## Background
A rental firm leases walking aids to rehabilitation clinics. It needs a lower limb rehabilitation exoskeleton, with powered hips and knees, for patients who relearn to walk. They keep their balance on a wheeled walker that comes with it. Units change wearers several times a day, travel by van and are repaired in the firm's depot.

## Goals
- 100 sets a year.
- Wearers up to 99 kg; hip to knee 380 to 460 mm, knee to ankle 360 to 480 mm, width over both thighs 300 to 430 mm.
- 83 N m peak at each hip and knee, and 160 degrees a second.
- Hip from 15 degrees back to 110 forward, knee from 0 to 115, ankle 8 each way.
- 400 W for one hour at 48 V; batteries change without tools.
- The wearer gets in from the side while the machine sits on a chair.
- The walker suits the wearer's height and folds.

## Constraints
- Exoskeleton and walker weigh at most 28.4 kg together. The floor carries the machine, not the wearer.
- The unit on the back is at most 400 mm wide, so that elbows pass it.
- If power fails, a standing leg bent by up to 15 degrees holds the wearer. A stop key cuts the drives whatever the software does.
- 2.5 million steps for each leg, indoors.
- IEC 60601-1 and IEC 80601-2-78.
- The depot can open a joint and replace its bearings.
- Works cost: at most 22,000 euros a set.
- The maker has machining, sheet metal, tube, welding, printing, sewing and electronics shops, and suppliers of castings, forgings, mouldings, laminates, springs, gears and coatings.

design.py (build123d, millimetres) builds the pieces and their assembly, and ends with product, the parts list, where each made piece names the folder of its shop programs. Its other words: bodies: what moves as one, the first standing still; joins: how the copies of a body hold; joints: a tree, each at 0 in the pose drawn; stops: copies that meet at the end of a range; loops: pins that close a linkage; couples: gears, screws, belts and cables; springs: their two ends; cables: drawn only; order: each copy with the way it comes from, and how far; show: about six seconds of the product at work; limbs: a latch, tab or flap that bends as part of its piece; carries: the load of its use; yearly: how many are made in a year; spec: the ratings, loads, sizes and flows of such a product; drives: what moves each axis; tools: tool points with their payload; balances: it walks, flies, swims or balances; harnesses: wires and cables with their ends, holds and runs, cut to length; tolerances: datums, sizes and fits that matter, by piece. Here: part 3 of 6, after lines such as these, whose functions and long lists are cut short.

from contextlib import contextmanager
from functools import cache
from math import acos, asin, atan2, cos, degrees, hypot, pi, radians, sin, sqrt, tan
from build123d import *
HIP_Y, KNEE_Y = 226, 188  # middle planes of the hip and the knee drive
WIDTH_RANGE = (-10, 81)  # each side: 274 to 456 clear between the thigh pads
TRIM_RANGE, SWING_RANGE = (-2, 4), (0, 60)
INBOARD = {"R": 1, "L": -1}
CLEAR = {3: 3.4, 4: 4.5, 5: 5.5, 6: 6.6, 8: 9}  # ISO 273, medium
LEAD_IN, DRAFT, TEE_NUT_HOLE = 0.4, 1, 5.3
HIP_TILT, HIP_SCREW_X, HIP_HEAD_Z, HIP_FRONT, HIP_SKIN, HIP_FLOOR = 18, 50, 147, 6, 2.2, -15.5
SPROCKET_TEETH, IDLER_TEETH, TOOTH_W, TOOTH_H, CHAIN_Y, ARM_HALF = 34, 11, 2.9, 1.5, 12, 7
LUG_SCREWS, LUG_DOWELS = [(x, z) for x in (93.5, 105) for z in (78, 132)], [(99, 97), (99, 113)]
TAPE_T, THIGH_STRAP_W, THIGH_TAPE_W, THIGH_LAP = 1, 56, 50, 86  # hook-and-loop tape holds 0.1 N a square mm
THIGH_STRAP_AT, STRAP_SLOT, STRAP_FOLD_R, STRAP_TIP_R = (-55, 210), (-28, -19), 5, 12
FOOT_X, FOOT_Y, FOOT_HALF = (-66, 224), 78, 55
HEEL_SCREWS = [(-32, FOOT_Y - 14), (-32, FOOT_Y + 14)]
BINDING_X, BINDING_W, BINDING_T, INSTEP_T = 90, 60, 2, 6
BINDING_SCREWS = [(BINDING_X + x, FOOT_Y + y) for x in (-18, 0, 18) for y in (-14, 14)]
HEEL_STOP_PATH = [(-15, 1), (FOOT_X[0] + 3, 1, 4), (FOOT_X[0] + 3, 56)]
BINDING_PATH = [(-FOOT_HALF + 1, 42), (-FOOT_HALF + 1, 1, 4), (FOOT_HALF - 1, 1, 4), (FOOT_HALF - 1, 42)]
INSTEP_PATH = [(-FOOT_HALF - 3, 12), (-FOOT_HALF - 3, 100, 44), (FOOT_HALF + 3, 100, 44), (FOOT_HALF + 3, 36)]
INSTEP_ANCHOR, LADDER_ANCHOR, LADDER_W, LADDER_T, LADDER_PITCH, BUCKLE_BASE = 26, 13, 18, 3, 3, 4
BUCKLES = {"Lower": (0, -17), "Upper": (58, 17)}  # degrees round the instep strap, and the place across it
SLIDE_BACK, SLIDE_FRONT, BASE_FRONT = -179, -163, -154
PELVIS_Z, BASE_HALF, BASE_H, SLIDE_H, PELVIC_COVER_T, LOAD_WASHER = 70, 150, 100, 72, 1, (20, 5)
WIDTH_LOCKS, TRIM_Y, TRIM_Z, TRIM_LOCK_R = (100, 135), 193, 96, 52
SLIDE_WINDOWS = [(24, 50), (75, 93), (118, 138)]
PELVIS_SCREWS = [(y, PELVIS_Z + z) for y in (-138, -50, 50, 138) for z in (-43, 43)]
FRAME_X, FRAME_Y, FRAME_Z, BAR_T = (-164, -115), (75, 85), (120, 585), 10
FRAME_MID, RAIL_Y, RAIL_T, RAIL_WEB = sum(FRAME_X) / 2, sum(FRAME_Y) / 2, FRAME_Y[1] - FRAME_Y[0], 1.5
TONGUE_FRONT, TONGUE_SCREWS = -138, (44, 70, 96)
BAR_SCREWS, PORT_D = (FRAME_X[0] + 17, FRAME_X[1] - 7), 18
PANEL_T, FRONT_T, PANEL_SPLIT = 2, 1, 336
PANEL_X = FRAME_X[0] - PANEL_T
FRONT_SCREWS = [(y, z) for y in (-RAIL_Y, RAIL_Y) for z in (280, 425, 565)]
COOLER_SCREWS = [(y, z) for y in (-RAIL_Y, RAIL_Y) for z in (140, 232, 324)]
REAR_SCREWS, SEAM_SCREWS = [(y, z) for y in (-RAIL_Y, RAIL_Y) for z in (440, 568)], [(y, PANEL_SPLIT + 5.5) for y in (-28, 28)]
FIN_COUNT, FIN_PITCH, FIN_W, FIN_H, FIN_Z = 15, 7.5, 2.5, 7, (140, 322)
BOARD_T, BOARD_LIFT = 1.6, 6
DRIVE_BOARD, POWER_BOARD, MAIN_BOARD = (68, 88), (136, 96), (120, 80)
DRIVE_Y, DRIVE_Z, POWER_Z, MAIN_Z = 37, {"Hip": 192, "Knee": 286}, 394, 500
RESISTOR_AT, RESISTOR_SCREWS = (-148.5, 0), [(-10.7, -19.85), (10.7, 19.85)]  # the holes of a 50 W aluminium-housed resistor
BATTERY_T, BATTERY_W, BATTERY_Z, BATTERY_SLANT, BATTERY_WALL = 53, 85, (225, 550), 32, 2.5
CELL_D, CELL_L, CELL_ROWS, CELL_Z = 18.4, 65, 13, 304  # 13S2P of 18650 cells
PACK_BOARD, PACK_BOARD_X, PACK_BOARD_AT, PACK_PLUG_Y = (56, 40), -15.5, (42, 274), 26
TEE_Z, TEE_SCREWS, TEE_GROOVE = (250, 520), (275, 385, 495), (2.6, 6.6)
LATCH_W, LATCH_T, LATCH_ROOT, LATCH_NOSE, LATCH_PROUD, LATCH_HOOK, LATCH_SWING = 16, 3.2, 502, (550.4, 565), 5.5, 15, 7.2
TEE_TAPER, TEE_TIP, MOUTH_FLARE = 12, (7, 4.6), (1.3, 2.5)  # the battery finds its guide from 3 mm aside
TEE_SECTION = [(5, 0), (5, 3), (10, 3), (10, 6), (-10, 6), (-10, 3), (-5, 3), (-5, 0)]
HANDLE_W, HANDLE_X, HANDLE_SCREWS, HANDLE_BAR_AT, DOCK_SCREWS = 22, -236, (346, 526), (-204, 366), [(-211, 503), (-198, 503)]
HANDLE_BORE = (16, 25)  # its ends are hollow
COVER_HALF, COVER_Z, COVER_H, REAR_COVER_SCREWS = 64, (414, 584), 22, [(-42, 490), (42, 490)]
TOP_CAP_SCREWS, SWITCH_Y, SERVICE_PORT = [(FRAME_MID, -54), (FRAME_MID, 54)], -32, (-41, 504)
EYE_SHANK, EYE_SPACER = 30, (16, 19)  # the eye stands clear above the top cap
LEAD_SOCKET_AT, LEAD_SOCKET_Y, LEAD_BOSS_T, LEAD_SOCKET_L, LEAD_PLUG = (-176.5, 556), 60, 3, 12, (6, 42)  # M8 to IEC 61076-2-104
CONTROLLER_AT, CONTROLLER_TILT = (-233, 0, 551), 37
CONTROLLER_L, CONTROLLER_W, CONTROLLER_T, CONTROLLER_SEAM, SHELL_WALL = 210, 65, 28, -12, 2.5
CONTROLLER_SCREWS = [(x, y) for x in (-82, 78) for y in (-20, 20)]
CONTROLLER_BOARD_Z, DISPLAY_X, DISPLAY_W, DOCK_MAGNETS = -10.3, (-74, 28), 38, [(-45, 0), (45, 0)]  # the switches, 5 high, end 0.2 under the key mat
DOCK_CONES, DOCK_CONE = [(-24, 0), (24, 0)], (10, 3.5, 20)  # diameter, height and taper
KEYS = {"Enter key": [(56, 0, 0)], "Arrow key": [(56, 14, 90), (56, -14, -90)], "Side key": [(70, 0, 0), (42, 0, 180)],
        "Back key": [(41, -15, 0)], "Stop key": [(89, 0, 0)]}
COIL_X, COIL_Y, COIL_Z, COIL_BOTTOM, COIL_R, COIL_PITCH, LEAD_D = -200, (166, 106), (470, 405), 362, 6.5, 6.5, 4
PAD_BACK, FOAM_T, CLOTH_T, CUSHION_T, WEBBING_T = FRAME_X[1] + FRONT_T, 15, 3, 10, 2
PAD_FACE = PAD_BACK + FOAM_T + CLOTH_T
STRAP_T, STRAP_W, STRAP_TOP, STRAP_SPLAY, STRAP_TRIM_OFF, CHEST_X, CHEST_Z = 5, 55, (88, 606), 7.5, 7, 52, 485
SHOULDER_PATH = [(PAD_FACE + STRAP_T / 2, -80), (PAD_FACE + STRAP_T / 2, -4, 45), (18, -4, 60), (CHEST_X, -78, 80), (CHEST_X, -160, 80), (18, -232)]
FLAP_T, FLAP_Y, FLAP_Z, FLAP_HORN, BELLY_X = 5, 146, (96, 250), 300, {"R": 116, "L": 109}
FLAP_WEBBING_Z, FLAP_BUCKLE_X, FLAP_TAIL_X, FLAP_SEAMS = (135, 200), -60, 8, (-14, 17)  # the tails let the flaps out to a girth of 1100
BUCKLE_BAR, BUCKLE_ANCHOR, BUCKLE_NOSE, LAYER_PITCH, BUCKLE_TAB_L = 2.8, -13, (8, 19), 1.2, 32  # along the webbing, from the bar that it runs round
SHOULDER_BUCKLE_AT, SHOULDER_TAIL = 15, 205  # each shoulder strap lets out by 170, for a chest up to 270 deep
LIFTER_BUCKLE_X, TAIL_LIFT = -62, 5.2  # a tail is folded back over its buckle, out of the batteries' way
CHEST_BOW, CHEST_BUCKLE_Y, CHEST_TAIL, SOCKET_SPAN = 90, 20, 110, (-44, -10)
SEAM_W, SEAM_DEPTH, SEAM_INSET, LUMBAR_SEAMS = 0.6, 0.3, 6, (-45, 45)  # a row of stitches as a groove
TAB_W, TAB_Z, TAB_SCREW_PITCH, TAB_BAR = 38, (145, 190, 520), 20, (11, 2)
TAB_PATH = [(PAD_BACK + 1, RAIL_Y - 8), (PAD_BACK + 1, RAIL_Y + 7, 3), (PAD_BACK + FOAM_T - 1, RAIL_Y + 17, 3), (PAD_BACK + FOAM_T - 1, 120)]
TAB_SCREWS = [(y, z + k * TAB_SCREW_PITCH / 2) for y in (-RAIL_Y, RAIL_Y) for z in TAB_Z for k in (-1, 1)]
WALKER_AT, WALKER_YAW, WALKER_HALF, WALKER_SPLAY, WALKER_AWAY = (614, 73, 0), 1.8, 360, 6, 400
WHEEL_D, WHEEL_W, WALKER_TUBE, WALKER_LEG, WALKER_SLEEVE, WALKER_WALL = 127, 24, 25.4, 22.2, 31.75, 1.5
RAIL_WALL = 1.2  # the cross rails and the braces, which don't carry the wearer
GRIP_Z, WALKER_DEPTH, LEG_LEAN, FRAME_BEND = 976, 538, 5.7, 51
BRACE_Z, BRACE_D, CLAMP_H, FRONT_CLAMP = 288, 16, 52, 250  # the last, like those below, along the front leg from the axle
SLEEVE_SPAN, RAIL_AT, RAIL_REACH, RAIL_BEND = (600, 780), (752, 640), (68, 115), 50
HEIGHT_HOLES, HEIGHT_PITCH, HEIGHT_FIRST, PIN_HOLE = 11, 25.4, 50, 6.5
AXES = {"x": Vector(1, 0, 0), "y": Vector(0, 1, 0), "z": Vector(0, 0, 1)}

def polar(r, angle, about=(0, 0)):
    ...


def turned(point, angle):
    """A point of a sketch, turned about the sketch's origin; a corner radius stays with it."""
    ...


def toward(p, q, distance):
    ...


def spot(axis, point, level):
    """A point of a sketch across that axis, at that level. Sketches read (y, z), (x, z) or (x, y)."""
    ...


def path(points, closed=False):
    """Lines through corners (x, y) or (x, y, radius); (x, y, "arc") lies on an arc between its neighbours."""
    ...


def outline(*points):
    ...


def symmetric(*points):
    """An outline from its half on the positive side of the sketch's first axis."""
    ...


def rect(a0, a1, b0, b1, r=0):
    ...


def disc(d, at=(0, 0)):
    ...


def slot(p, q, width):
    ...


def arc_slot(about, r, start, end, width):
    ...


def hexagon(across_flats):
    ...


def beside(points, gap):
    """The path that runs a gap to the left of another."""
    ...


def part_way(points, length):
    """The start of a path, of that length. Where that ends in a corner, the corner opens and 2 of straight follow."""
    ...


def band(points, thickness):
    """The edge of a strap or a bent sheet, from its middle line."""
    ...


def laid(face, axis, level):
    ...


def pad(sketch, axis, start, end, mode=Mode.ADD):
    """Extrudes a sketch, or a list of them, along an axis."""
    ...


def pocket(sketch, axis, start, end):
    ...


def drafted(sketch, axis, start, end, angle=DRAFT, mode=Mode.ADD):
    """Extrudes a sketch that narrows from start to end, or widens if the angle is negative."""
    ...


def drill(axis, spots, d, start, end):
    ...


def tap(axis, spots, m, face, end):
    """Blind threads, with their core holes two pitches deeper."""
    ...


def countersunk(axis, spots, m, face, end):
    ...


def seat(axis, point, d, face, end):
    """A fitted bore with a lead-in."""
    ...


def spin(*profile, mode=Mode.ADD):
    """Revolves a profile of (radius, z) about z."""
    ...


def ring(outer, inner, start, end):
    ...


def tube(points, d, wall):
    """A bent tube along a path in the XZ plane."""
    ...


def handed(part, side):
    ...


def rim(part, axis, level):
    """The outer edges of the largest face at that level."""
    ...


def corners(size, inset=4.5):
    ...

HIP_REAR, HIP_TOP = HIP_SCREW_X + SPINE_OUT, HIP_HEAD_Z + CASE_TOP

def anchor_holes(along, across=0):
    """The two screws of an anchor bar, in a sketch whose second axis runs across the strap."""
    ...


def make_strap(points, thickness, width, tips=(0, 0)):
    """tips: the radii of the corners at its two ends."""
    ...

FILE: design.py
def make_heel_stop():
    """x forward, y up."""
    with BuildPart() as part:
        pad(band(HEEL_STOP_PATH, BINDING_T), "z", -26, 26)
        pad(outline((0, -26), (14, -26), (56, -17, 10), (56, 17, 10), (14, 26), (0, 26)), "x", FOOT_X[0], 0, Mode.INTERSECT)
        pocket(rect(16, 46, -9, 9, 5), "x", FOOT_X[0], FOOT_X[0] + 6)
        drill("y", [(x, y - FOOT_Y) for x, y in HEEL_SCREWS], CLEAR[4], 0, BINDING_T)
    return part.part

def make_binding_plate():
    """x across the foot, y up. Either wing takes the instep strap or the ladder straps."""
    with BuildPart() as part:
        pad(band(BINDING_PATH, BINDING_T), "z", -BINDING_W / 2, BINDING_W / 2)
        fillet(part.edges().filter_by(Axis.X).group_by(Axis.Y)[-1], 14)
        drill("y", [(y - FOOT_Y, x - BINDING_X) for x, y in BINDING_SCREWS], CLEAR[4], 0, BINDING_T)
        drill("x", anchor_holes(INSTEP_ANCHOR) + [(LADDER_ANCHOR, z) for _, z in BUCKLES.values()], TEE_NUT_HOLE, -FOOT_HALF, FOOT_HALF)
    return part.part


def buckle_seat(which):
    (x, y, r), (angle, z) = INSTEP_PATH[2], BUCKLES[which]
    return Plane((*polar(r + INSTEP_T / 2, angle, (x - r, y - r)), z), x_dir=(*polar(1, angle + 90), 0), z_dir=(*polar(1, angle), 0))


def make_instep_strap():
    """Screwed to the binding's inner wing; its free end carries both buckles."""
    with BuildPart() as part:
        add(make_strap(INSTEP_PATH, INSTEP_T, BINDING_W + 10))
        extrude([buckle_seat(which) * disc(CLEAR[4]) for which in BUCKLES], amount=-INSTEP_T - 1, mode=Mode.SUBTRACT)
        drill("x", anchor_holes(INSTEP_ANCHOR), TEE_NUT_HOLE, -2 * FOOT_HALF, 0)
    return part.part


def make_ladder_strap(which):
    """From the binding's outer wing up through a buckle, whose pawl stands in its teeth."""
    plane, (angle, z), (_, top, r), h = buckle_seat(which), BUCKLES[which], INSTEP_PATH[2], LADDER_T / 2
    lift, crest = INSTEP_T + BUCKLE_BASE + h, BUCKLE_BASE + LADDER_T
    tip = plane.from_local_coords((33, 0, BUCKLE_BASE + h))
    bend = [(FOOT_HALF + lift, top - r + (r - INSTEP_T / 2 + lift) * tan(radians(angle / 2)), 14)] if angle else []
    with BuildPart() as part:
        pad(band([(FOOT_HALF + h, 6), (FOOT_HALF + h, 20, 5), (FOOT_HALF + lift, 33, 5), *bend, (tip.X, tip.Y)], LADDER_T), "z", z - LADDER_W / 2, z + LADDER_W / 2)
        gaps = [outline((x - 2.4, crest), (x, crest - 1), (x, crest)) for x in range(-15, 31, LADDER_PITCH)]
        extrude([plane * laid(gap, "y", 0) for gap in gaps], amount=LADDER_W / 2 - 2, both=True, mode=Mode.SUBTRACT)
        drill("x", [(LADDER_ANCHOR, z)], TEE_NUT_HOLE, FOOT_HALF, FOOT_HALF + LADDER_T)
    return part.part


def make_ratchet_buckle():
    crest, h = BUCKLE_BASE + LADDER_T, LADDER_W / 2 + 0.2
    with BuildPart() as part:
        pad(outline((-20, 0), (20, 0), (28, 12, 2), (8, 15, 6), (-20, 10, 2)), "y", -13, 13)
        pocket(rect(-14, 4, -8, 8, 2), "z", BUCKLE_BASE, 16)
        pocket(rect(-20, 28, -h, h), "z", BUCKLE_BASE, crest + 0.2)
        pad(outline((3 * LADDER_PITCH - 2.7, crest + 0.2), (3 * LADDER_PITCH, crest - 0.9), (3 * LADDER_PITCH, crest + 0.2)), "y", -6, 6)
        drill("z", [(0, 0)], 4, 0, BUCKLE_BASE)
    return part.part


def buckle_ladder(width, start):
    """Side rails, the bar that the webbing runs round, and the nose that pinches its tail."""
    h = width / 2 + 0.5
    pad(rect(start, BUCKLE_NOSE[1], -h - 3, h + 3, 3) - rect(start, BUCKLE_NOSE[1], -h, h), "z", 0, 5)
    pad(rect(*BUCKLE_NOSE, TAPE_T + LAYER_PITCH, 5, 1.3), "y", -h, h)
    buckle_bar(width, 0)


def buckle_bar(width, x):
    pad(disc(BUCKLE_BAR, (x, TAPE_T + BUCKLE_BAR / 2 + 0.1)), "y", -width / 2 - 1, width / 2 + 1)


def make_ladder_buckle(width):
    with BuildPart() as part:
        buckle_ladder(width, BUCKLE_ANCHOR - 4)
        buckle_bar(width, BUCKLE_ANCHOR)
    return part.part


def make_buckle_plug():
    """The adjustable half of the side-release buckle; two fingers press its barbs in."""
    mouth = SOCKET_SPAN[1]
    with BuildPart() as part:
        buckle_ladder(25, mouth + 0.2)
        pad(rect(mouth + 0.2, mouth + 4, -14, 14), "z", 0, 5)
        prong = [(1, 10.5), (1, 12.5), (-15.2, 12.5), (-15.2, 15.5), (-21, 15.5, 6), (-28, 10.5)]
        pad([rect(mouth - 24, mouth + 1, -2, 2), *[outline(*[(mouth + x, side * y, *r) for x, y, *r in prong]) for side in (-1, 1)]], "z", 0, 5)
    return part.part


def make_buckle_socket():
    back, mouth = SOCKET_SPAN
    with BuildPart() as part:
        pad(rect(back - 9, mouth, -16, 16, 2) - rect(back - 9, back, -13, 13), "z", -1.8, 6.8)
        pocket([rect(back + 2, mouth, -13, 13), rect(mouth - 29, mouth - 15, -16, 16)], "z", -0.1, 5.1)
        drill("z", [(mouth - 22, side * 18) for side in (-1, 1)], 13, -2, 7)
        buckle_bar(25, back - 5)
    return part.part


# ================================================================ pelvis
def on_pelvis(points):
    """Points of the hip case, as the pelvis has them."""
    return [turned((-x, z), HIP_TILT) for x, z in points]


WIDTH_LOCK_SPOTS = [(side * y, PELVIS_Z) for side in (-1, 1) for y in WIDTH_LOCKS]


def make_pelvic_base():
    z0, z1 = PELVIS_Z - BASE_H / 2, PELVIS_Z + BASE_H / 2
    with BuildPart() as part:
        pad(rect(-BASE_HALF, BASE_HALF, z0, z1, 6), "x", SLIDE_BACK, BASE_FRONT)
        pocket(rect(-BASE_HALF, BASE_HALF, PELVIS_Z - SLIDE_H / 2, PELVIS_Z + SLIDE_H / 2), "x", SLIDE_BACK, SLIDE_FRONT)
        windows = [rect(-70, 70, z0 + 18, z1 - 18, 10), *[slot((side * 100, PELVIS_Z + z), (side * 135, PELVIS_Z + z), 19) for side in (-1, 1)
                                                          for z in (-21.5, 21.5)]]
        pocket(windows, "x", SLIDE_FRONT, BASE_FRONT)
        pocket([slot(toward(p, q, 10), toward(q, p, 10), 8.6) for p, q in zip(PELVIS_SCREWS, PELVIS_SCREWS[2:])], "x", SLIDE_BACK, SLIDE_FRONT + 2)
        drill("x", WIDTH_LOCK_SPOTS, 8, SLIDE_FRONT, BASE_FRONT)
        countersunk("x", [(y, z) for y in (-RAIL_Y, RAIL_Y) for z in TONGUE_SCREWS], 5, SLIDE_FRONT, BASE_FRONT)
        tap("x", PELVIS_SCREWS, 4, SLIDE_BACK, SLIDE_BACK + 10)
    return part.part


def make_pelvic_cover():
    with BuildPart() as part:
        pad(rect(-BASE_HALF, BASE_HALF, PELVIS_Z - BASE_H / 2, PELVIS_Z + BASE_H / 2, 6), "x", SLIDE_BACK - PELVIC_COVER_T, SLIDE_BACK)
        drill("x", PELVIS_SCREWS, CLEAR[4], SLIDE_BACK - PELVIC_COVER_T, SLIDE_BACK)
        drill("x", WIDTH_LOCK_SPOTS, LOAD_WASHER[0] + 2, SLIDE_BACK - PELVIC_COVER_T, SLIDE_BACK)
    return part.part


SLIDE_HALF = (SLIDE_FRONT - SLIDE_BACK - 0.1) / 2


def make_width_slide():
    """About its own middle plane; the lock screws meet the ends of its long slot."""
    h, root, neck, end = SLIDE_H / 2 - 0.05, 1 - WIDTH_RANGE[0], 168, 216
    bar = [(root, -h, 3), (neck, -h, 7), (neck + 8, -46, 7), (end, -46, 12), (end, 46, 12), (neck + 8, 46, 7), (neck, h, 7), (root, h, 3)]
    with BuildPart() as part:
        pad(outline(*[(y, PELVIS_Z + z, r) for y, z, r in bar]), "x", -SLIDE_HALF, SLIDE_HALF)
        pocket([slot((WIDTH_LOCKS[0] - WIDTH_RANGE[1] + 0.3, PELVIS_Z), (WIDTH_LOCKS[1] - WIDTH_RANGE[0] - 0.3, PELVIS_Z), 8.6),
                arc_slot((TRIM_Y, TRIM_Z), TRIM_LOCK_R, TRIM_RANGE[0] - 89.7, TRIM_RANGE[1] - 90.3, 8.6),
                *[slot((a, PELVIS_Z + z), (b, PELVIS_Z + z), 19) for a, b in SLIDE_WINDOWS for z in (-20.5, 20.5)]], "x", -SLIDE_HALF, SLIDE_HALF)
        seat("x", (TRIM_Y, TRIM_Z), 16, SLIDE_HALF, -SLIDE_HALF)
    return part.part


def make_hip_bracket(side):
    """Between the abduction hinge and the hip case's lug; y runs inboard from the hip's middle plane."""
    pin, out = HIP_Y - TRIM_Y, HIP_Y - TRIM_Y + 12
    low, high = on_pelvis([(HIP_REAR + 1.5, 60), (HIP_REAR + 1.5, 144)])
    with BuildPart() as part:
        pad(outline((SLIDE_FRONT, low[1], 2), (*low, 4), (*high, 4), (SLIDE_FRONT, high[1], 2)), "y", ARM_HALF, out)
        pocket(outline((-139, 20), (-90, 20), (-90, 120), (-135, 120), (-135, 84, 3), (-156, 84, 6.5), (-156, 55, 6.5), (-139, 55, 3)), "y", ARM_HALF + 17, out)
        tap("y", on_pelvis(LUG_SCREWS), 6, ARM_HALF, ARM_HALF + 12.5)
        drill("y", on_pelvis(LUG_DOWELS), 5, ARM_HALF, ARM_HALF + 9)
        seat("x", (pin, TRIM_Z), 12, SLIDE_FRONT, SLIDE_FRONT + 4)
        tap("x", [(pin, TRIM_Z)], 10, SLIDE_FRONT, SLIDE_FRONT + 22.5)
        tap("x", [(pin, TRIM_Z - TRIM_LOCK_R)], 8, SLIDE_FRONT, SLIDE_FRONT + 16.5)
    return handed(part.part, side)


# ================================================================ back frame
FOOT_SCREWS = [(FRAME_MID + x, BATTERY_Z[0] - 12) for x in (-19, 19)]
BAR_SPOTS = [(x, z) for x in BAR_SCREWS for z in (FRAME_Z[0] + BAR_T / 2 + 1, FRAME_Z[1] - BAR_T / 2 - 1)]
PACK_LEAD_Z = BATTERY_Z[0] - 26
LATCH_SCREWS = [(x, TEE_SCREWS[2]) for x in (-7.5, 7.5)]


def make_back_rail(side):
    """Its tongue deepens with the moment that it carries: 55 MPa at the top screw, for a hip's 83 N m."""
    (back, front), (low, top), (inner, outer) = FRAME_X, FRAME_Z, FRAME_Y
    with BuildPart() as part:
        relief = [(BASE_FRONT - 7, low), (BASE_FRONT - 7, low + 4, 3.2), (BASE_FRONT, low + 4, 3.2)]
        pad(outline((back, top), (back, low), *relief, (BASE_FRONT, 34), (TONGUE_FRONT, 34, 4), (front, 104, 40), (front, top)),
            "y", inner, outer)
        bays = [rect(back + 10, front - 9, z0, z1, 6.5) for z0, z1 in ((136, 188), (222, 266), (284, 376), (394, 486), (504, 544))]
        between_screws = [rect(back + 4, front - 4, z0, z1, 6.5) for z0, z1 in ((238, 269), (286, 318), (353, 379), (391, 419), (446, 486))]
        for shapes in (bays, between_screws, outline((-139, 100, 6.5), (front - 7, 100, 6.5), (front - 5, 120, 6.5), (-148, 120, 6.5))):
            pocket(shapes, "y", inner, outer - RAIL_WEB)
        countersunk("y", BAR_SPOTS, 4, outer, inner)
        drill("y", [(FRAME_MID, z) for z in TEE_SCREWS] + FOOT_SCREWS, 4, inner, outer)
        drill("y", [(FRAME_MID + x, z) for x, z in LATCH_SCREWS], 3, inner, outer)
        pocket(rect(FRAME_MID - LATCH_W / 2 - 0.4, FRAME_MID + LATCH_W / 2 + 0.4, LATCH_NOSE[0] - 0.5, LATCH_NOSE[1] + 1.2, 3.2), "y", inner, outer)
        drill("y", [(FRAME_MID, PACK_LEAD_Z)], 14, inner, outer)
        tap("x", [(RAIL_Y, z) for z in TONGUE_SCREWS], 5, BASE_FRONT, BASE_FRONT + 12.5)
        tap("x", [p for p in FRONT_SCREWS if p[0] > 0], 3, front, front - 6)
        tap("x", [p for p in TAB_SCREWS if p[0] > 0], 4, front, front - 6.2)
        tap("x", [p for p in COOLER_SCREWS + REAR_SCREWS if p[0] > 0], 3, back, back + 7)
        tap("x", [(RAIL_Y, z) for z in HANDLE_SCREWS], 5, back, back + 6.5)
    return handed(part.part, side)


def make_cross_bar(top):
    (back, front), half = FRAME_X, FRAME_Y[0]
    with BuildPart() as part:
        pad(rect(back, front, -half, half), "z", 0, BAR_T)
        for side in (-1, 1):
            tap("y", [(x, BAR_T / 2 + (-1 if top else 1)) for x in BAR_SCREWS], 4, side * half, side * (half - 7.5))
        if top:
            pocket([rect(back + 6, front - 6, side * 12, side * 45, 6.5) for side in (-1, 1)], "z", 0, BAR_T)
            drill("z", [(FRAME_MID, 0)], 6, 0, BAR_T)
            drill("z", TOP_CAP_SCREWS, 4, 0, BAR_T)
        else:
            for side in (-1, 1):  # the ports are open to the front, so that a harness goes in with its plugs on
                pocket([disc(PORT_D, (PORT_X, side * DRIVE_Y)), rect(PORT_X, front, side * DRIVE_Y - 7, side * DRIVE_Y + 7)], "z", 0, BAR_T)
                pocket(rect(back + 5, front - 5, side * 50, side * 64, 6.5), "z", 1.5, BAR_T)
            pocket(rect(front - 17, front - 3, -24, 24, 6.5), "z", 1.5, BAR_T)
            tap("z", [(RESISTOR_AT[0] + x, y) for x, y in RESISTOR_SCREWS], 3, BAR_T, BAR_T - 7)
    return part.part


PORT_X = -130


def board_spots(size, y, z):
    return [(y + a, z + b) for a, b in corners(size)]


STANDOFF_SPOTS = board_spots(POWER_BOARD, 0, POWER_Z) + board_spots(MAIN_BOARD, 0, MAIN_Z)
DRIVE_SPOTS = [(side * DRIVE_Y, z) for side in (-1, 1) for z in DRIVE_Z.values()]
GAP_PAD = (-24, 24, -22, -4)  # under the bridge transistors
REAR_WINDOWS = [(-30, 44, 548, 566), (-34, 34, 428, 482)]  # under the rear cover


def make_front_panel():
    with BuildPart() as part:
        pad(rect(-FRAME_Y[1], FRAME_Y[1], FRAME_Z[0] + 3, FRAME_Z[1], 3), "x", FRAME_X[1], PAD_BACK)
        drill("x", FRONT_SCREWS, CLEAR[3], FRAME_X[1], PAD_BACK)
        drill("x", TAB_SCREWS, CLEAR[4], FRAME_X[1], PAD_BACK)
    return part.part


def make_rear_panel():
    with BuildPart() as part:
        pad(rect(-FRAME_Y[1], FRAME_Y[1], PANEL_SPLIT + 0.3, FRAME_Z[1], 2) - [rect(*window, 6) for window in REAR_WINDOWS], "x", PANEL_X, FRAME_X[0])
        drill("x", REAR_SCREWS + SEAM_SCREWS, CLEAR[3], PANEL_X, FRAME_X[0])
        drill("x", [(y, z) for y in (-RAIL_Y, RAIL_Y) for z in HANDLE_SCREWS], CLEAR[5], PANEL_X, FRAME_X[0])
        drill("x", STANDOFF_SPOTS + REAR_COVER_SCREWS, 4.2, PANEL_X, FRAME_X[0])  # M3 clinch standoffs and nuts
    return part.part


def make_cooling_panel():
    inside = FRAME_X[0]
    posts = [p for y, z in DRIVE_SPOTS for p in board_spots(DRIVE_BOARD, y, z)]
    with BuildPart() as part:
        pad(rect(-FRAME_Y[1], FRAME_Y[1], FRAME_Z[0] + 0.3, PANEL_SPLIT, 2), "x", PANEL_X, inside)
        pad([rect(y - FIN_W / 2, y + FIN_W / 2, *FIN_Z) for k in range(FIN_COUNT) for y in [(k - (FIN_COUNT - 1) / 2) * FIN_PITCH]], "x",
            PANEL_X - FIN_H, PANEL_X)
        pad([disc(7, p) for p in posts], "x", inside, inside + BOARD_LIFT)
        pad([rect(y + GAP_PAD[0], y + GAP_PAD[1], z + GAP_PAD[2], z + GAP_PAD[3], 3) for y, z in DRIVE_SPOTS], "x", inside, inside + BOARD_LIFT - 1)
        pad([slot((y, z - 9), (y, z), 8) for y, z in SEAM_SCREWS], "x", inside, inside + 4)  # lugs for the rear panel's lower edge
        drill("x", SEAM_SCREWS, 3, inside, inside + 4)
        tap("x", posts, 3, inside + BOARD_LIFT, inside + 0.5)
        drill("x", COOLER_SCREWS, CLEAR[3], PANEL_X, inside)
    return part.part


def make_brake_resistor():
    with BuildPart() as part:
        pad(symmetric((7.5, 0), (7.5, 15, 5)), "y", -25, 25)
        pad([slot((0, y), (x, y), 7.5) for x, y in RESISTOR_SCREWS], "z", 0, 2)
        pad(rect(-3, 3, 3, 12, 1), "y", 25, 30)  # the thermal fuse
        drill("z", RESISTOR_SCREWS, CLEAR[3], 0, 2)
    return part.part


def make_gap_pad():
    with BuildPart() as part:
        pad(rect(*GAP_PAD, 3), "z", -1, 0)
    return part.part


def make_handle(side):
    """One side of the therapist's handle frame."""
    x, h = PANEL_X, HANDLE_W / 2
    low, high = HANDLE_SCREWS
    with BuildPart() as part:
        pad(outline((x + 20, low - 9), (x - 10, low - 9, 8.5), (x - 10, low + 8, 4.5), (HANDLE_X, low + 8, 30), (HANDLE_X + 6, 436, 300),
                    (HANDLE_X, high - 11, 28), (x - 10, high - 11, 4.5), (x - 10, high + 9, 8.5),
                    (x + 20, high + 9), (x + 20, high - 35), (HANDLE_X + 27, high - 35, 12), (HANDLE_X + 31, 436, 300), (HANDLE_X + 27, low + 32, 12),
                    (x + 20, low + 32)), "y", -h, h)
        fillet([e for e in rim(part, "y", h) + rim(part, "y", -h) if e.center().X < x + 19], GRIP_R)
        pocket(rect(x, x + 30, low - 20, high + 20), "y", -h, h)
        drill("x", [(0, z) for z in HANDLE_SCREWS], CLEAR[5], x - 20, x)
        drill("x", [(0, z) for z in HANDLE_SCREWS], 9.5, x - 20, x - 4.5)
        drill("x", [(0, low + 20), (0, high - 23)], HANDLE_BORE[0], x - HANDLE_BORE[1], x)
        countersunk("y", [HANDLE_BAR_AT, *DOCK_SCREWS], 5, h, -h)
    return handed(part.part, side)


GRIP_SPAN, GRIP_R = RAIL_Y - HANDLE_W / 2, 6


def make_handle_bar():
    x, z = HANDLE_BAR_AT
    with BuildPart() as part:
        pad(band([(-GRIP_SPAN, z), (-44, z, 60), (0, z + 9, 120), (44, z, 60), (GRIP_SPAN, z)], 18), "x", x - 9, x + 9)
        fillet([e for e in rim(part, "x", x + 9) + rim(part, "x", x - 9) if abs(e.center().Y) < GRIP_SPAN - 1], GRIP_R)
        for side in (-1, 1):
            tap("y", [HANDLE_BAR_AT], 5, side * GRIP_SPAN, side * (GRIP_SPAN - 13))
    return part.part


CONTROLLER = Plane(CONTROLLER_AT, x_dir=(0, -1, 0), z_dir=(-sin(radians(CONTROLLER_TILT)), 0, cos(radians(CONTROLLER_TILT))))


def make_dock():
    """Joins the handles at the top; two magnets hold the controller on its slope, two cones and a ledge keep it from sliding."""
    slope = [CONTROLLER.from_local_coords((0, y, z - CONTROLLER_T))
             for y, z in ((18, 0), (-CONTROLLER_W / 2 - 0.5, 0), (-CONTROLLER_W / 2 - 0.5, 9), (-CONTROLLER_W / 2 - 4, 9), (-CONTROLLER_W / 2 - 4, -5))]
    with BuildPart() as part:
        pad(outline(*[(p.X, p.Z) for p in slope], (-214, 495, 6), (-192, 495, 3), (-192, slope[0].Z, 3)), "y", -GRIP_SPAN, GRIP_SPAN)
        pocket(outline((-260, 490), (-195, 490), (-195, 534, 3), (-202, 531, 3), (-224, 515, 3), (-240, 536), (-260, 536)), "y", 16 - GRIP_SPAN, GRIP_SPAN - 16)
        extrude([CONTROLLER.offset(-CONTROLLER_T) * disc(12.2, p) for p in DOCK_MAGNETS], amount=-3, mode=Mode.SUBTRACT)
        for p in DOCK_CONES:
            extrude(CONTROLLER.offset(-CONTROLLER_T) * disc(DOCK_CONE[0], p), amount=DOCK_CONE[1], taper=DOCK_CONE[2])
        for side in (-1, 1):
            drill("y", DOCK_SCREWS, 6, side * GRIP_SPAN, side * (GRIP_SPAN - 12.5))
    return part.part


def service_port(grow):
    y, z = SERVICE_PORT
    return rect(y - 6 - grow, y + 6 + grow, z - 5 - grow, z + 5 + grow, 1 + grow)


def make_port_cover():
    face = PANEL_X - COVER_H
    with BuildPart() as part:
        pad(service_port(1.2), "x", face, face + 1.2)
        pad(service_port(0.04), "x", face + 1.2, face + 3)
    return part.part


def make_rear_cover():
    """The bulge over the modem, with the recesses for the maker's badges."""
    low, top = COVER_Z

    def section(inset, x):
        return laid(symmetric((COVER_HALF - inset, top - inset / 3, 6), (COVER_HALF - inset, low + 44, 60), (COVER_HALF - 14 - inset, low + inset, 14)), "x", x)

    face = PANEL_X - COVER_H
    with BuildPart() as part:
        loft([section(0, PANEL_X), section(12, face)])
        fillet(rim(part, "x", face), 4)
        loft([section(6, PANEL_X), section(15, face + 3)], mode=Mode.SUBTRACT)
        pocket([disc(46, (0, 500)), slot((-24, 457), (24, 457), 9)], "x", face, face + 1)
        pad([disc(10, p) for p in REAR_COVER_SCREWS], "x", face + 1, PANEL_X)
        drill("x", REAR_COVER_SCREWS, CLEAR[3], face, PANEL_X)
        drill("x", REAR_COVER_SCREWS, 6.5, face, PANEL_X - 16.5)
        pocket(service_port(0), "x", face, face + 4)
        pocket([service_port(1.5), disc(6, (SERVICE_PORT[0] + 8, SERVICE_PORT[1]))], "x", face, face + 1.2)
        pad(disc(16, LEAD_SOCKET_AT), "y", LEAD_SOCKET_Y - 8, LEAD_SOCKET_Y + LEAD_BOSS_T)
        pocket(Pos(LEAD_SOCKET_AT) * hexagon(10.3), "y", LEAD_SOCKET_Y - 14, LEAD_SOCKET_Y)
        drill("y", [LEAD_SOCKET_AT], 8.3, LEAD_SOCKET_Y, LEAD_SOCKET_Y + LEAD_BOSS_T)
    return part.part


def make_lead_socket():
    with BuildPart() as part:
        pad(hexagon(10), "z", -4, 0)
        pad(disc(8), "z", -9, LEAD_SOCKET_L)
    return part.part


def make_lead_plug():
    (nose, tail), r = LEAD_PLUG, LEAD_D / 2
    with BuildPart() as part:
        spin((4, nose), (5.5, nose), (5.5, nose + 9), (4.5, nose + 9), (4.5, nose + 10), (5.5, nose + 10), (5.5, tail - 8), (3.5, tail), (r, tail),
             (r, tail - 10), (0, tail - 10), (0, LEAD_SOCKET_L), (4, LEAD_SOCKET_L))
    return part.part


def make_top_cap():
    top = FRAME_Z[1]
    with BuildPart() as part:
        loft([laid(rect(PANEL_X, PAD_BACK, -68, 68, 8), "z", top), laid(rect(PANEL_X + 4, PAD_BACK - 3, -62, 62, 8), "z", top + 18)])
        fillet(rim(part, "z", top + 18), 4)
        pocket(rect(PANEL_X + 9, PAD_BACK - 6, -48, 48, 5), "z", top, top + 15)
        add(Pos(spot("y", polar(147, 135, (PANEL_X + 4, top + 18)), 0)) * Solid.make_sphere(150), mode=Mode.SUBTRACT)  # finger scallop behind the controller
        drill("z", [(FRAME_MID, 0)], EYE_SPACER[0] + 1, top, top + 18)
        drill("z", [(FRAME_MID, SWITCH_Y)], 16.2, top, top + 18)
        drill("z", TOP_CAP_SCREWS, CLEAR[4], top, top + 18)
        drill("z", TOP_CAP_SCREWS, 8.2, top + 4, top + 18)
    return part.part


def make_eye_bolt():
    with BuildPart() as part:
        spin((0, -EYE_SHANK), (3, -EYE_SHANK), (3, 0), (8, 0), (7, 5), (0, 5))
        add(Solid.make_torus(11, 3, Plane((0, 0, 16), z_dir=(1, 0, 0))))
    return part.part


def make_main_switch():
    with BuildPart() as part:
        spin((0, -24), (8, -24), (8, 0), (9.5, 0), (9, 2), (6, 2), (6, 4), (0, 4))
    return part.part


def make_block(x, y, z, r=1):
    """The outside of a boxed unit, standing on z = 0."""
    with BuildPart() as part:
        pad(rect(-x / 2, x / 2, -y / 2, y / 2, r), "z", 0, z)
    return part.part


# ================================================================ batteries (x across the thickness, y outward from the back rail)
PACK_SCREWS = [(-23.5, -15), (23.5, 15)]


def battery_outline(inset, inner):
    low, top = BATTERY_Z
    slant = BATTERY_SLANT + inset * tan(pi / 8)
    heel = [(inner, low + inset, 1.5)] if inset else [(inner, low + 1), (inner + 1, low)]
    return outline(*heel, (BATTERY_W - slant, low + inset, 6 - inset), (BATTERY_W - inset, low + slant, 6 - inset),
                   (BATTERY_W - inset, top - inset, 4 - inset), (inner, top - inset, 1.5))


def hook_rise(y):
    """The latch's nose and the ridge on the battery are undercut alike, so that a pull can't cam the latch out."""
    return (LATCH_PROUD - y) * tan(radians(LATCH_HOOK))


def battery_body(side):
    """The outside of a half case, with the ridge for the latch."""
    with BuildPart() as part:
        drafted(battery_outline(0, 0.2), "x", 0, side * BATTERY_T / 2)
        chamfer(rim(part, "x", side * BATTERY_T / 2), 0.8)
        top = BATTERY_Z[1]
        drafted(outline((0.3, top - 2), (0.3, top + hook_rise(0.3)), (9, top + hook_rise(9)), (9, top - 2)), "x", 0, side * (LATCH_W / 2 + 1))
    return part.part


def make_battery_half(side):
    """The halves meet in a stepped seam, and their lips close round the guide. The one on the negative side carries the board."""
    floor, (low, top), cut = side * (BATTERY_T / 2 - BATTERY_WALL), BATTERY_Z, Mode.SUBTRACT
    posts = [(PACK_BOARD_AT[0] + a, PACK_BOARD_AT[1] + b) for a, b in PACK_SCREWS]
    room, (near, far) = battery_outline(BATTERY_WALL, 7.9), TEE_GROOVE
    with BuildPart() as part:
        add(battery_body(side))
        drafted(room, "x", 0, floor, mode=cut)
        drafted(rect(near, far, low + BATTERY_WALL, top - BATTERY_WALL), "x", 0, floor, 0.6, cut)
        drafted(outline((near - MOUTH_FLARE[0], low - 0.3), (far + MOUTH_FLARE[1] + 0.3, low - 0.3), (far, low + 2.5), (far, low + 5), (near, low + 5)), "x",
                0, side * 10.3, 0.6, cut)
        drafted(rect(-1, near + 1, low - 1, TEE_Z[1] + 2), "x", 0, side * 5.3, mode=cut)
        drafted(rect(PACK_PLUG_Y - 6.2, PACK_PLUG_Y + 6.2, low - 1, low + 5), "x", 0, side * 13.05, 0.6, cut)
        if side < 0:
            pad(battery_outline(1.3, 36) - room, "x", 0, 2)
            for p in posts:
                drafted(disc(6.2, p), "x", floor, PACK_BOARD_X)
            drill("x", posts, 2.3, floor, 0)
        else:
            pocket(battery_outline(1.2, 34), "x", 0, 2.2)
    return part.part


def make_cell_pack():
    x0 = BATTERY_WALL - BATTERY_T / 2
    cells = [disc(CELL_D - 0.2, (x0 + CELL_D * (i + 0.5), CELL_Z + CELL_D * (k + 0.5))) for i in range(2) for k in range(CELL_ROWS)]
    with BuildPart() as part:
        pad(cells, "y", 13, 13 + CELL_L)
        for y in (12, 10 + CELL_L):
            pad(rect(x0, x0 + 2 * CELL_D, CELL_Z, CELL_Z + CELL_ROWS * CELL_D, 3), "y", y, y + 4)
        pad(rect(12, 14 + CELL_L, CELL_Z + 20, CELL_Z + 100, 2), "x", x0 + 2 * CELL_D, x0 + 2 * CELL_D + 8)  # its management module
    return part.part


def make_battery_guide():
    top, (half, under) = TEE_Z[1], TEE_TIP
    with BuildPart() as part:
        pad(outline(*TEE_SECTION), "z", *TEE_Z)
        pocket([outline((side * 10, top - TEE_TAPER), (side * 10, top), (side * half, top)) for side in (-1, 1)], "y", 0, 6)
        pocket(outline((0, top - TEE_TAPER), (3, top - TEE_TAPER, 2), (under, top), (0, top)), "x", -10, 10)
        pocket([outline((side * 5, top - TEE_TAPER - 4), (side * 5, top - TEE_TAPER + 4), (side * 2, top - TEE_TAPER + 4)) for side in (-1, 1)], "y", 0, 3)
        countersunk("y", [(0, z) for z in TEE_SCREWS], 4, 6, 0)
    return part.part


def make_battery_foot():
    """The battery stands on it, and plugs into its socket."""
    top = BATTERY_Z[0]
    spots = [(x - FRAME_MID, z) for x, z in FOOT_SCREWS]
    with BuildPart() as part:
        pad(outline((0, top), (50, top, 2), (36, top - 32, 8), (0, top - 42)), "x", -25, 25)
        pocket(outline((0, top - 12), (36, top - 12, 2), (32, top - 30, 6), (0, top - 37)), "x", -10, 10)
        pocket(rect(-13.1, 13.1, PACK_PLUG_Y - 6.1, PACK_PLUG_Y + 6.1, 1), "z", top - 10, top)
        pocket(rect(-10, 10, PACK_PLUG_Y - 5, PACK_PLUG_Y + 5), "z", top - 14, top)
        drill("y", spots, CLEAR[4], 0, 60)
        drill("y", spots, 8.2, 4, 60)
    return part.part


def make_battery_latch():
    """A spring arm inside the back rail. The battery rides down its ramp; a thumb presses the nose back to free it."""
    (low, top), h, back = LATCH_NOSE, LATCH_W / 2, -RAIL_T - LATCH_T
    with BuildPart() as part:
        pad(rect(-h, h, low, top, 3), "y", -RAIL_T, LATCH_PROUD)
        pocket([outline((-0.5, top), (LATCH_PROUD, top), (LATCH_PROUD, low + 3)),
                outline((-RAIL_T, low), (LATCH_PROUD, low), (0, low + hook_rise(0)), (-RAIL_T, low + hook_rise(0)))], "x", -h, h)
        pad(symmetric((12, LATCH_ROOT - 14, 3), (12, LATCH_ROOT - 2, 1.5), (h, LATCH_ROOT, 2), (h, top, 3)), "y", back, -RAIL_T)
        drill("y", LATCH_SCREWS, CLEAR[3], back, -RAIL_T)
        drill("y", [(0, TEE_SCREWS[2])], 5, back, -RAIL_T)  # clears the guide's screw
    return part.part


# ================================================================ hand controller
def controller_outline(inset=0):
    a, b = CONTROLLER_L / 2 - inset, CONTROLLER_W / 2 - inset
    return outline((a, b + 2.5, 27 - inset), (0, b - 6, 500), (-a, b + 2.5, 22 - inset), (-a, -b - 2.5, 22 - inset), (0, 6 - b, 500), (a, -b - 2.5, 27 - inset))


def key_outline(name, grow=0):
    if name == "Enter key":
        return outline(*[(*polar(6.8 + grow, 30 + 60 * k), 2) for k in range(6)])
    if name == "Arrow key":
        return outline((-5 - grow, -5.5 - grow, 1.5), (2, -5.5 - grow, 2), (7 + grow, 0, 2), (2, 5.5 + grow, 2), (-5 - grow, 5.5 + grow, 1.5))
    if name == "Side key":
        return outline((-5 - grow, -7 - grow, 1.5), (5.5 + grow, -7 - grow, 6), (5.5 + grow, 7 + grow, 6), (-5 - grow, 7 + grow, 1.5))
    return disc(10.5 + 2 * grow)


def mat_outline(inset=0):
    half = [(30 + inset, 26 - inset, 3), (68 - inset / 2, 26 - inset, 3), (74 - inset / 2, 13 - inset, 3), (101 - inset, 13 - inset, 6)]
    return outline(*half, *[(x, -y, r) for x, y, r in half[::-1]])

def make_controller_top():
    board_top = CONTROLLER_BOARD_Z + BOARD_T
    with BuildPart() as part:
        pad(controller_outline(), "z", CONTROLLER_SEAM, 0)
        fillet(rim(part, "z", 0), 5)
        pocket(controller_outline(SHELL_WALL), "z", CONTROLLER_SEAM, -SHELL_WALL)
        loft([laid(rect(DISPLAY_X[0] + d, DISPLAY_X[1] - d, d - DISPLAY_W / 2, DISPLAY_W / 2 - d, 4), "z", z) for d, z in ((0, 0), (2, -SHELL_WALL))],
             mode=Mode.SUBTRACT)
        pocket([Pos(x, y) * Rot(0, 0, a) * key_outline(name, 0.3) for name, spots in KEYS.items() for x, y, a in spots], "z", -SHELL_WALL, 0)
        x = KEYS["Stop key"][0][0]
        pad(slot((x, -7), (x, 7), 22), "z", -1, 0.8)  # the stop key's bezel
        loft([laid(slot((x, -d), (x, d), w), "z", z) for d, w, z in ((7, 19, 0.8), (2, 14, -1))], mode=Mode.SUBTRACT)
        pocket(mat_outline(2.5), "z", -SHELL_WALL, 0.3 - SHELL_WALL)  # only the mat's rim is bonded
        end = -CONTROLLER_L / 2
        pad(slot((end, 0), (end + 3, 0), 21) & controller_outline(1), "z", -7, -SHELL_WALL)
        pocket(slot((end, 0), (end + 3, 0), 16), "z", -5, 0)
        boss = Plane((end, 0, -8), z_dir=AXES["x"], x_dir=AXES["y"]) * (Plane.XZ * outline((0, 0), (7.5, 0), (7.5, 10, 6), (0, 10)))
        add(Solid.revolve(boss, 180, Axis((end, 0, -8), AXES["x"])).split(Plane.XY.offset(-6)))  # the boss over the lead
        pad([disc(7, p) for p in CONTROLLER_SCREWS], "z", board_top, -SHELL_WALL)
        drill("z", CONTROLLER_SCREWS, 2.3, board_top, -1.2)
    return part.part


LEAD_PORT_Z = -18


def make_controller_bottom():
    floor, end = -CONTROLLER_T, -CONTROLLER_L / 2
    with BuildPart() as part:
        pad(controller_outline(), "z", floor, CONTROLLER_SEAM)
        fillet(rim(part, "z", floor), 5)
        pocket(controller_outline(SHELL_WALL), "z", floor + SHELL_WALL, CONTROLLER_SEAM)
        pad([disc(9, p) for p in CONTROLLER_SCREWS], "z", floor + 1, CONTROLLER_BOARD_Z)
        pad([disc(16, p) for p in DOCK_MAGNETS], "z", floor + 1, floor + 4.5)
        drill("z", DOCK_MAGNETS, 12.2, floor, floor + 3)
        for p in DOCK_CONES:
            pad(disc(13, p), "z", floor + 1, floor + 5.5)
            drafted(disc(DOCK_CONE[0] + 0.5, p), "z", floor, floor + DOCK_CONE[1] + 0.3, DOCK_CONE[2], Mode.SUBTRACT)
        drill("z", CONTROLLER_SCREWS, 3.2, floor, CONTROLLER_BOARD_Z)
        drill("z", CONTROLLER_SCREWS, 6.2, floor, CONTROLLER_BOARD_Z - 2)
        drill("x", [(0, LEAD_PORT_Z)], 8, end - 1, end + 5)
    return part.part


def make_controller_board():
    with BuildPart() as part:
        pad(controller_outline(5), "z", 0, BOARD_T)
        drill("z", CONTROLLER_SCREWS, 3.2, 0, BOARD_T)
    return part.part


def make_key(name):
    with BuildPart() as part:
        pad(key_outline(name), "z", -SHELL_WALL, 2)
        fillet(rim(part, "z", 2), 1.2)
    return part.part


def make_key_mat():
    with BuildPart() as part:
        pad(mat_outline(), "z", -SHELL_WALL - 1, -SHELL_WALL)
    return part.part


def make_bend_relief():
    ribs = [p for k in range(5) for p in ((5.6 - 0.3 * k, 12 + 5 * k), (3.2, 12 + 5 * k), (3.2, 14 + 5 * k), (5.3 - 0.3 * k, 14 + 5 * k))]
    with BuildPart() as part:
        spin((LEAD_D / 2 + 0.05, -4), (4, -4), (4.8, -SHELL_WALL), (4, -SHELL_WALL), (4, 0), (6, 0), *ribs, (4, 37), (LEAD_D / 2 + 0.05, 37))
    return part.part


def coil_points():
    """The coiled lead hangs in a U behind the left battery."""
    (y0, y1), (z0, z1) = COIL_Y, COIL_Z
    line = path([(y0, z0), (y0, COIL_BOTTOM), ((y0 + y1) / 2, COIL_BOTTOM - (y0 - y1) / 2, "arc"), (y1, COIL_BOTTOM), (y1, z1)])
    count = 4 * round(line.length / COIL_PITCH)
    points = []
    for k in range(count + 1):
        p = line @ (k / count) + AXES["z"].cross(line % (k / count)) * COIL_R * sin(k * pi / 2)
        points.append(Vector(COIL_X + COIL_R * cos(k * pi / 2), p.X, p.Y))
    return points


LEAD_ENDS = CONTROLLER.from_local_coords((4 - CONTROLLER_L / 2, 0, LEAD_PORT_Z)), spot("y", LEAD_SOCKET_AT, LEAD_SOCKET_Y + LEAD_PLUG[1] - 10)


def make_coiled_lead():
    helix, lengths, y = Edge.make_spline(coil_points()), 60, AXES["y"]
    first, last = Edge.make_line(LEAD_ENDS[0], LEAD_ENDS[0] + y * 42), Edge.make_line(LEAD_ENDS[1] + y * 22, LEAD_ENDS[1])
    down = Edge.make_bezier(first @ 1, first @ 1 + y * 36, helix @ 0 + Vector(0, 0, 16) - helix % 0 * 8, helix @ 0 - helix % 0 * 8, helix @ 0)
    up = Edge.make_bezier(helix @ 1, helix @ 1 + helix % 1 * 8, helix @ 1 + Vector(0, 0, 16) + helix % 1 * 8, last @ 0 + y * 40, last @ 0)
    with BuildPart() as part:
        sweep(Plane(first @ 0, z_dir=y) * disc(LEAD_D), Wire([first, down, *[helix.trim(k / lengths, (k + 1) / lengths) for k in range(lengths)], up, last]))
    return part.part


# ================================================================ soft goods
def back_outline():
    return symmetric((122, 578, 30), (122, 470, 120), (FLAP_Y, 370, 120), (FLAP_Y, 84, 25))


def make_back_foam():
    with BuildPart() as part:
        pad(back_outline(), "x", PAD_BACK, PAD_BACK + FOAM_T)
        drill("x", FRONT_SCREWS, 12, PAD_BACK, PAD_BACK + FOAM_T)
        spans = [(low - TAB_W / 2 - 1, top + TAB_W / 2 + 1) for low, top in (TAB_Z[:2], TAB_Z[2:] * 2)]
        pocket([rect(side * (RAIL_Y - 9), side * (RAIL_Y + 17), *span, 3) for side in (-1, 1) for span in spans], "x", PAD_BACK, PAD_BACK + FOAM_T)
    return part.part


def make_back_cloth():
    with BuildPart() as part:
        pad(back_outline(), "x", PAD_FACE - CLOTH_T, PAD_FACE)
        drill("x", TAB_SCREWS, 5, PAD_FACE - CLOTH_T, PAD_FACE)  # a key reaches the anchors' screws here
    return part.part


def make_anchor_tab():
    """Leads the pull of flaps and shoulder straps past the foam into a back rail."""
    with BuildPart() as part:
        add(make_strap(TAB_PATH, WEBBING_T, TAB_W))
        drill("x", anchor_holes(RAIL_Y), CLEAR[4], PAD_BACK, PAD_BACK + WEBBING_T)
    return part.part


def make_anchor_bar():
    """Clamps the end of a strap, which runs along x."""
    width, thickness = TAB_BAR
    with BuildPart() as part:
        pad(rect(-width / 2, width / 2, -TAB_W / 2, TAB_W / 2, 4), "z", 0, thickness)
        drill("z", anchor_holes(0), CLEAR[4], 0, thickness)
    return part.part


def make_dee_ring():
    with BuildPart() as part:
        outer, inner = (outline((x, -r, 4.5 - x), (9, -r), (9 + r, 0, "arc"), (9, r), (x, r, 4.5 - x)) for x, r in ((0, 15.5), (3, 12.5)))
        pad(outer - inner, "z", 0, 3)
        fillet(part.edges().filter_by(Plane.XY), 1.2)
    return part.part


def make_cushion(width, height, r, thickness=CUSHION_T):
    with BuildPart() as part:
        pad(rect(-width / 2, width / 2, -height / 2, height / 2, r), "x", 0, thickness)
    return part.part


def make_quilted_cushion(width, height, r, thickness=CUSHION_T, across=()):
    """Stitched round its edge, and across at those places."""
    outer, inner = (rect(d - width / 2, width / 2 - d, d - height / 2, height / 2 - d, r - d) for d in (SEAM_INSET, SEAM_INSET + SEAM_W))
    reach = height / 2 - SEAM_INSET - 2
    with BuildPart() as part:
        add(make_cushion(width, height, r, thickness))
        pocket([outer - inner, *[rect(y - SEAM_W / 2, y + SEAM_W / 2, -reach, reach) for y in across]], "x", thickness - SEAM_DEPTH, thickness)
    return part.part


def make_shoulder_strap():
    with BuildPart() as part:
        add(make_strap(SHOULDER_PATH, STRAP_T, STRAP_W, (0, STRAP_TIP_R)))
        for side in (-1, 1):
            z = side * (STRAP_W / 2 - SEAM_INSET)
            pocket(band(beside(SHOULDER_PATH, STRAP_T / 2), 2 * SEAM_DEPTH), "z", z - SEAM_W / 2, z + SEAM_W / 2)
    return part.part


def make_pull_loop():
    with BuildPart() as part:
        pad(band([(-55, 40), (-55, -105, 45), (55, -105, 45), (55, 40)], 25), "x", PAD_FACE - WEBBING_T, PAD_FACE)
    return part.part


def flap_path(n):
    y = -INBOARD[n] * FLAP_Y
    return [(-48, y), (BELLY_X[n], y, BELLY_X[n] - 18), (BELLY_X[n], INBOARD[n] * 60)]


def make_torso_flap(n):
    """Tall at the flank, and scooped toward the horn of the end that overlaps in front."""
    s, (low, top) = INBOARD[n], FLAP_Z
    with BuildPart() as part:
        pad(band(flap_path(n), FLAP_T), "z", low, top)
        pad(outline((-48, top), (-48, FLAP_HORN, 12), (-18, FLAP_HORN, 12), (-6, top + 8, 20), (16, top)), "y", -s * (FLAP_Y - FLAP_T / 2),
            -s * (FLAP_Y + FLAP_T / 2))
        pocket(outline((-s * 55, top), (s * 22, top - 50, 30), (s * 46, top - 12, 6), (s * 60, top - 12, 8), (s * 60, low, 22), (s * 20, low),
                       (s * 20, low - 5), (s * 70, low - 5), (s * 70, top + 5), (-s * 55, top + 5)), "x", 90, 130)
        face = FLAP_Y + FLAP_T / 2
        pocket([rect(x - SEAM_W / 2, x + SEAM_W / 2, low + SEAM_INSET, top - SEAM_INSET) for x in FLAP_SEAMS], "y", -s * face, -s * (face - SEAM_DEPTH))
    return part.part


def buckle_place(way, side=1):
    """The buckle whose bar stands over the end of a webbing's way, on its left (1) or right (-1)."""
    back = (Vector(way[-2][:2]) - Vector(way[-1])).normalized()
    up = back.cross(AXES["z"]) * side
    return Plane(Vector(way[-1]) - up * (TAPE_T / 2), x_dir=back, z_dir=up)


def threaded(way, tail, side=1):
    """Webbing that comes that way, runs round the buckle's bar, and lies back on itself for the length of its tail."""
    plane, r, low = buckle_place(way, side), (BUCKLE_BAR + TAPE_T) / 2, TAPE_T / 2
    fold = [plane.from_local_coords((x, 0, z)) for x, z in ((-r, low), (-r, low + 2 * r + 0.2), (3, low + 2 * r + 0.2), (6, low + LAYER_PITCH))]
    return [*way[:-1], *[(p.X, p.Y, r) for p in fold], *part_way(beside(way, side * LAYER_PITCH)[::-1], tail)[1:]]


def folded_back(way):
    """Threaded webbing whose way ends along x, as far as the fold in which its tail turns forward round the buckle's nose."""
    x, y = way[-1]
    fold = [(x - BUCKLE_NOSE[1] - LAYER_PITCH / 2, y + lift, (BUCKLE_BAR + TAPE_T) / 2) for lift in (LAYER_PITCH, TAIL_LIFT)]
    return [*threaded(way, BUCKLE_NOSE[1])[:-1], *fold]


def chest_way(side, bar):
    """From a shoulder strap over the wearer's chest to a bar of the buckle."""
    x = CHEST_X + (STRAP_T + TAPE_T) / 2
    return [(x, side * 104), (x, side * 82, 8), (CHEST_BOW, side * 48, 12), (CHEST_BOW, bar)]


PIPING_T = 4
STRAP_FACE = beside(SHOULDER_PATH, (STRAP_T + TAPE_T) / 2)
PIPING_PATH = beside([toward(*SHOULDER_PATH[2:4], 59), *SHOULDER_PATH[3:-1], toward(SHOULDER_PATH[-1], SHOULDER_PATH[-2], 61)], (STRAP_T + PIPING_T) / 2)
BUCKLE_TAB_PATH = threaded([(BUCKLE_ANCHOR - BUCKLE_TAB_L, TAPE_T / 2), (BUCKLE_ANCHOR, TAPE_T / 2)], BUCKLE_TAB_L)
SHOULDER_WAY = [(PAD_FACE + TAPE_T / 2, -370), (PAD_FACE + TAPE_T / 2, -325, 12), (*toward(STRAP_FACE[-1], STRAP_FACE[-2], -25), 30),
                toward(STRAP_FACE[-1], STRAP_FACE[-2], SHOULDER_BUCKLE_AT)]
SHOULDER_WEBBING_PATH = threaded(SHOULDER_WAY, SHOULDER_TAIL, -1)
LIFTER_Y = STRAP_FACE[2][1]
LIFTER_PATH = threaded([toward(*STRAP_FACE[2:4], 60), STRAP_FACE[2], (LIFTER_BUCKLE_X - BUCKLE_ANCHOR, LIFTER_Y)], 28, -1)
LIFTER_WAY = [(PAD_FACE - CLOTH_T - TAPE_T / 2, -70), (PAD_FACE - CLOTH_T - TAPE_T / 2, LIFTER_Y, 14), (LIFTER_BUCKLE_X, LIFTER_Y)]
LIFTER_WEBBING_PATH = [*folded_back(LIFTER_WAY), (STRAP_FACE[2][0], LIFTER_Y + TAIL_LIFT, 65),
                       toward(*beside(STRAP_FACE, 2 * LAYER_PITCH)[2:4], 40)]
FLAP_FACE = FLAP_Y + (FLAP_T + TAPE_T) / 2
FLAP_WAY = [(PAD_FACE + TAPE_T / 2, 118), (PAD_FACE + TAPE_T / 2, FLAP_FACE, 4), (FLAP_BUCKLE_X, FLAP_FACE)]
FLAP_WEBBING_PATH = [*folded_back(FLAP_WAY), (FLAP_TAIL_X, FLAP_FACE + TAIL_LIFT)]
CHEST_WAY = chest_way(1, CHEST_BUCKLE_Y)
CHEST_STRAP_PATH = [*threaded(CHEST_WAY, BUCKLE_NOSE[1])[:-1], (CHEST_BOW + LAYER_PITCH, 50, 30), (CHEST_X + 12, CHEST_BUCKLE_Y + CHEST_TAIL)]
CHEST_TAB_PATH = threaded(chest_way(-1, CHEST_BUCKLE_Y + SOCKET_SPAN[0] - 5), BUCKLE_TAB_L, -1)


# ================================================================ walker
def on_front_leg(distance):
    return polar(distance, 90 + LEG_LEAN, (0, WHEEL_D / 2))


FRONT_LEG = Pos(0, 0, WHEEL_D / 2) * Rot(0, -LEG_LEAN, 0)
REAR_LEG = Pos(-WALKER_DEPTH, 0, 0)
SIDE_FRAME_PATH = [on_front_leg(FRONT_CLAMP - CLAMP_H / 2), (*on_front_leg((GRIP_Z - WHEEL_D / 2) / cos(radians(LEG_LEAN))), FRAME_BEND),
                   (-422, GRIP_Z, FRAME_BEND),
                   (-322, 756, FRAME_BEND), (-WALKER_DEPTH, 722, FRAME_BEND), (-WALKER_DEPTH, BRACE_Z - CLAMP_H / 2)]
BRACE_END = polar(18, 180 + LEG_LEAN, on_front_leg(FRONT_CLAMP))
BRACE_PATH = [(18 - WALKER_DEPTH, BRACE_Z), (BRACE_END[0] - (BRACE_END[1] - BRACE_Z) / tan(radians(LEG_LEAN)), BRACE_Z, 60), BRACE_END]


def height_holes():
    """The middle and the direction of each hole for the legs' lock pins."""
    places = [leg * Pos(0, 0, clamp + HEIGHT_FIRST + HEIGHT_PITCH * k) for leg, clamp in ((FRONT_LEG, FRONT_CLAMP), (REAR_LEG, BRACE_Z))
              for k in range(HEIGHT_HOLES)]
    return [(place.position, Plane(place).x_dir) for place in places]


def rod_between(middle, way, d, length):
    return Solid.make_cylinder(d / 2, length, Plane(Vector(middle) - Vector(way) * (length / 2), z_dir=way))


def make_side_frame():
    with BuildPart() as part:
        add(tube(SIDE_FRAME_PATH, WALKER_TUBE, WALKER_WALL))
        add([rod_between(middle, way, PIN_HOLE, 30) for middle, way in height_holes()], mode=Mode.SUBTRACT)
    return part.part


def rail_path(k):
    return [(4, -WALKER_HALF), (RAIL_REACH[k], -WALKER_HALF, RAIL_BEND), (RAIL_REACH[k], WALKER_HALF, RAIL_BEND), (4, WALKER_HALF)]


def make_front_rail(k):
    """z runs across the walker; the ends are coped for the hinge sleeves."""
    with BuildPart() as part:
        add(tube(rail_path(k), WALKER_LEG, RAIL_WALL))
        drill("y", [(0, -WALKER_HALF), (0, WALKER_HALF)], WALKER_SLEEVE, -15, 15)
    return part.part


STRUT_D, STRUT_L = 19, hypot(RAIL_AT[0] - RAIL_AT[1], RAIL_REACH[0] - RAIL_REACH[1])


def make_centre_strut():
    with BuildPart() as part:
        add(ring(STRUT_D, STRUT_D - 2 * WALKER_WALL, 4, STRUT_L - 4))
        drill("y", [(0, 0), (0, STRUT_L)], WALKER_LEG, -15, 15)
    return part.part


def leg_span(front):
    """A lower leg's ends, and the height of its lock pin."""
    pin = (FRONT_CLAMP if front else BRACE_Z) + HEIGHT_FIRST + 2 * HEIGHT_PITCH
    return (-14 if front else 12), pin + 40, pin


def axle_way(side):
    return spot("z", polar(1, 90 + side * WALKER_SPLAY), 0)


def make_walker_leg(front, side=0):
    """A front leg's axle hole is turned back by the side frame's splay, so that both wheels run straight ahead."""
    low, top, pin = leg_span(front)
    with BuildPart() as part:
        add(ring(WALKER_LEG, WALKER_LEG - 2 * WALKER_WALL, low, top))
        drill("x", [(0, pin)], PIN_HOLE, -15, 15)
        if front:
            add(rod_between((0, 0, 0), axle_way(side), 8.2, 30), mode=Mode.SUBTRACT)
    return part.part
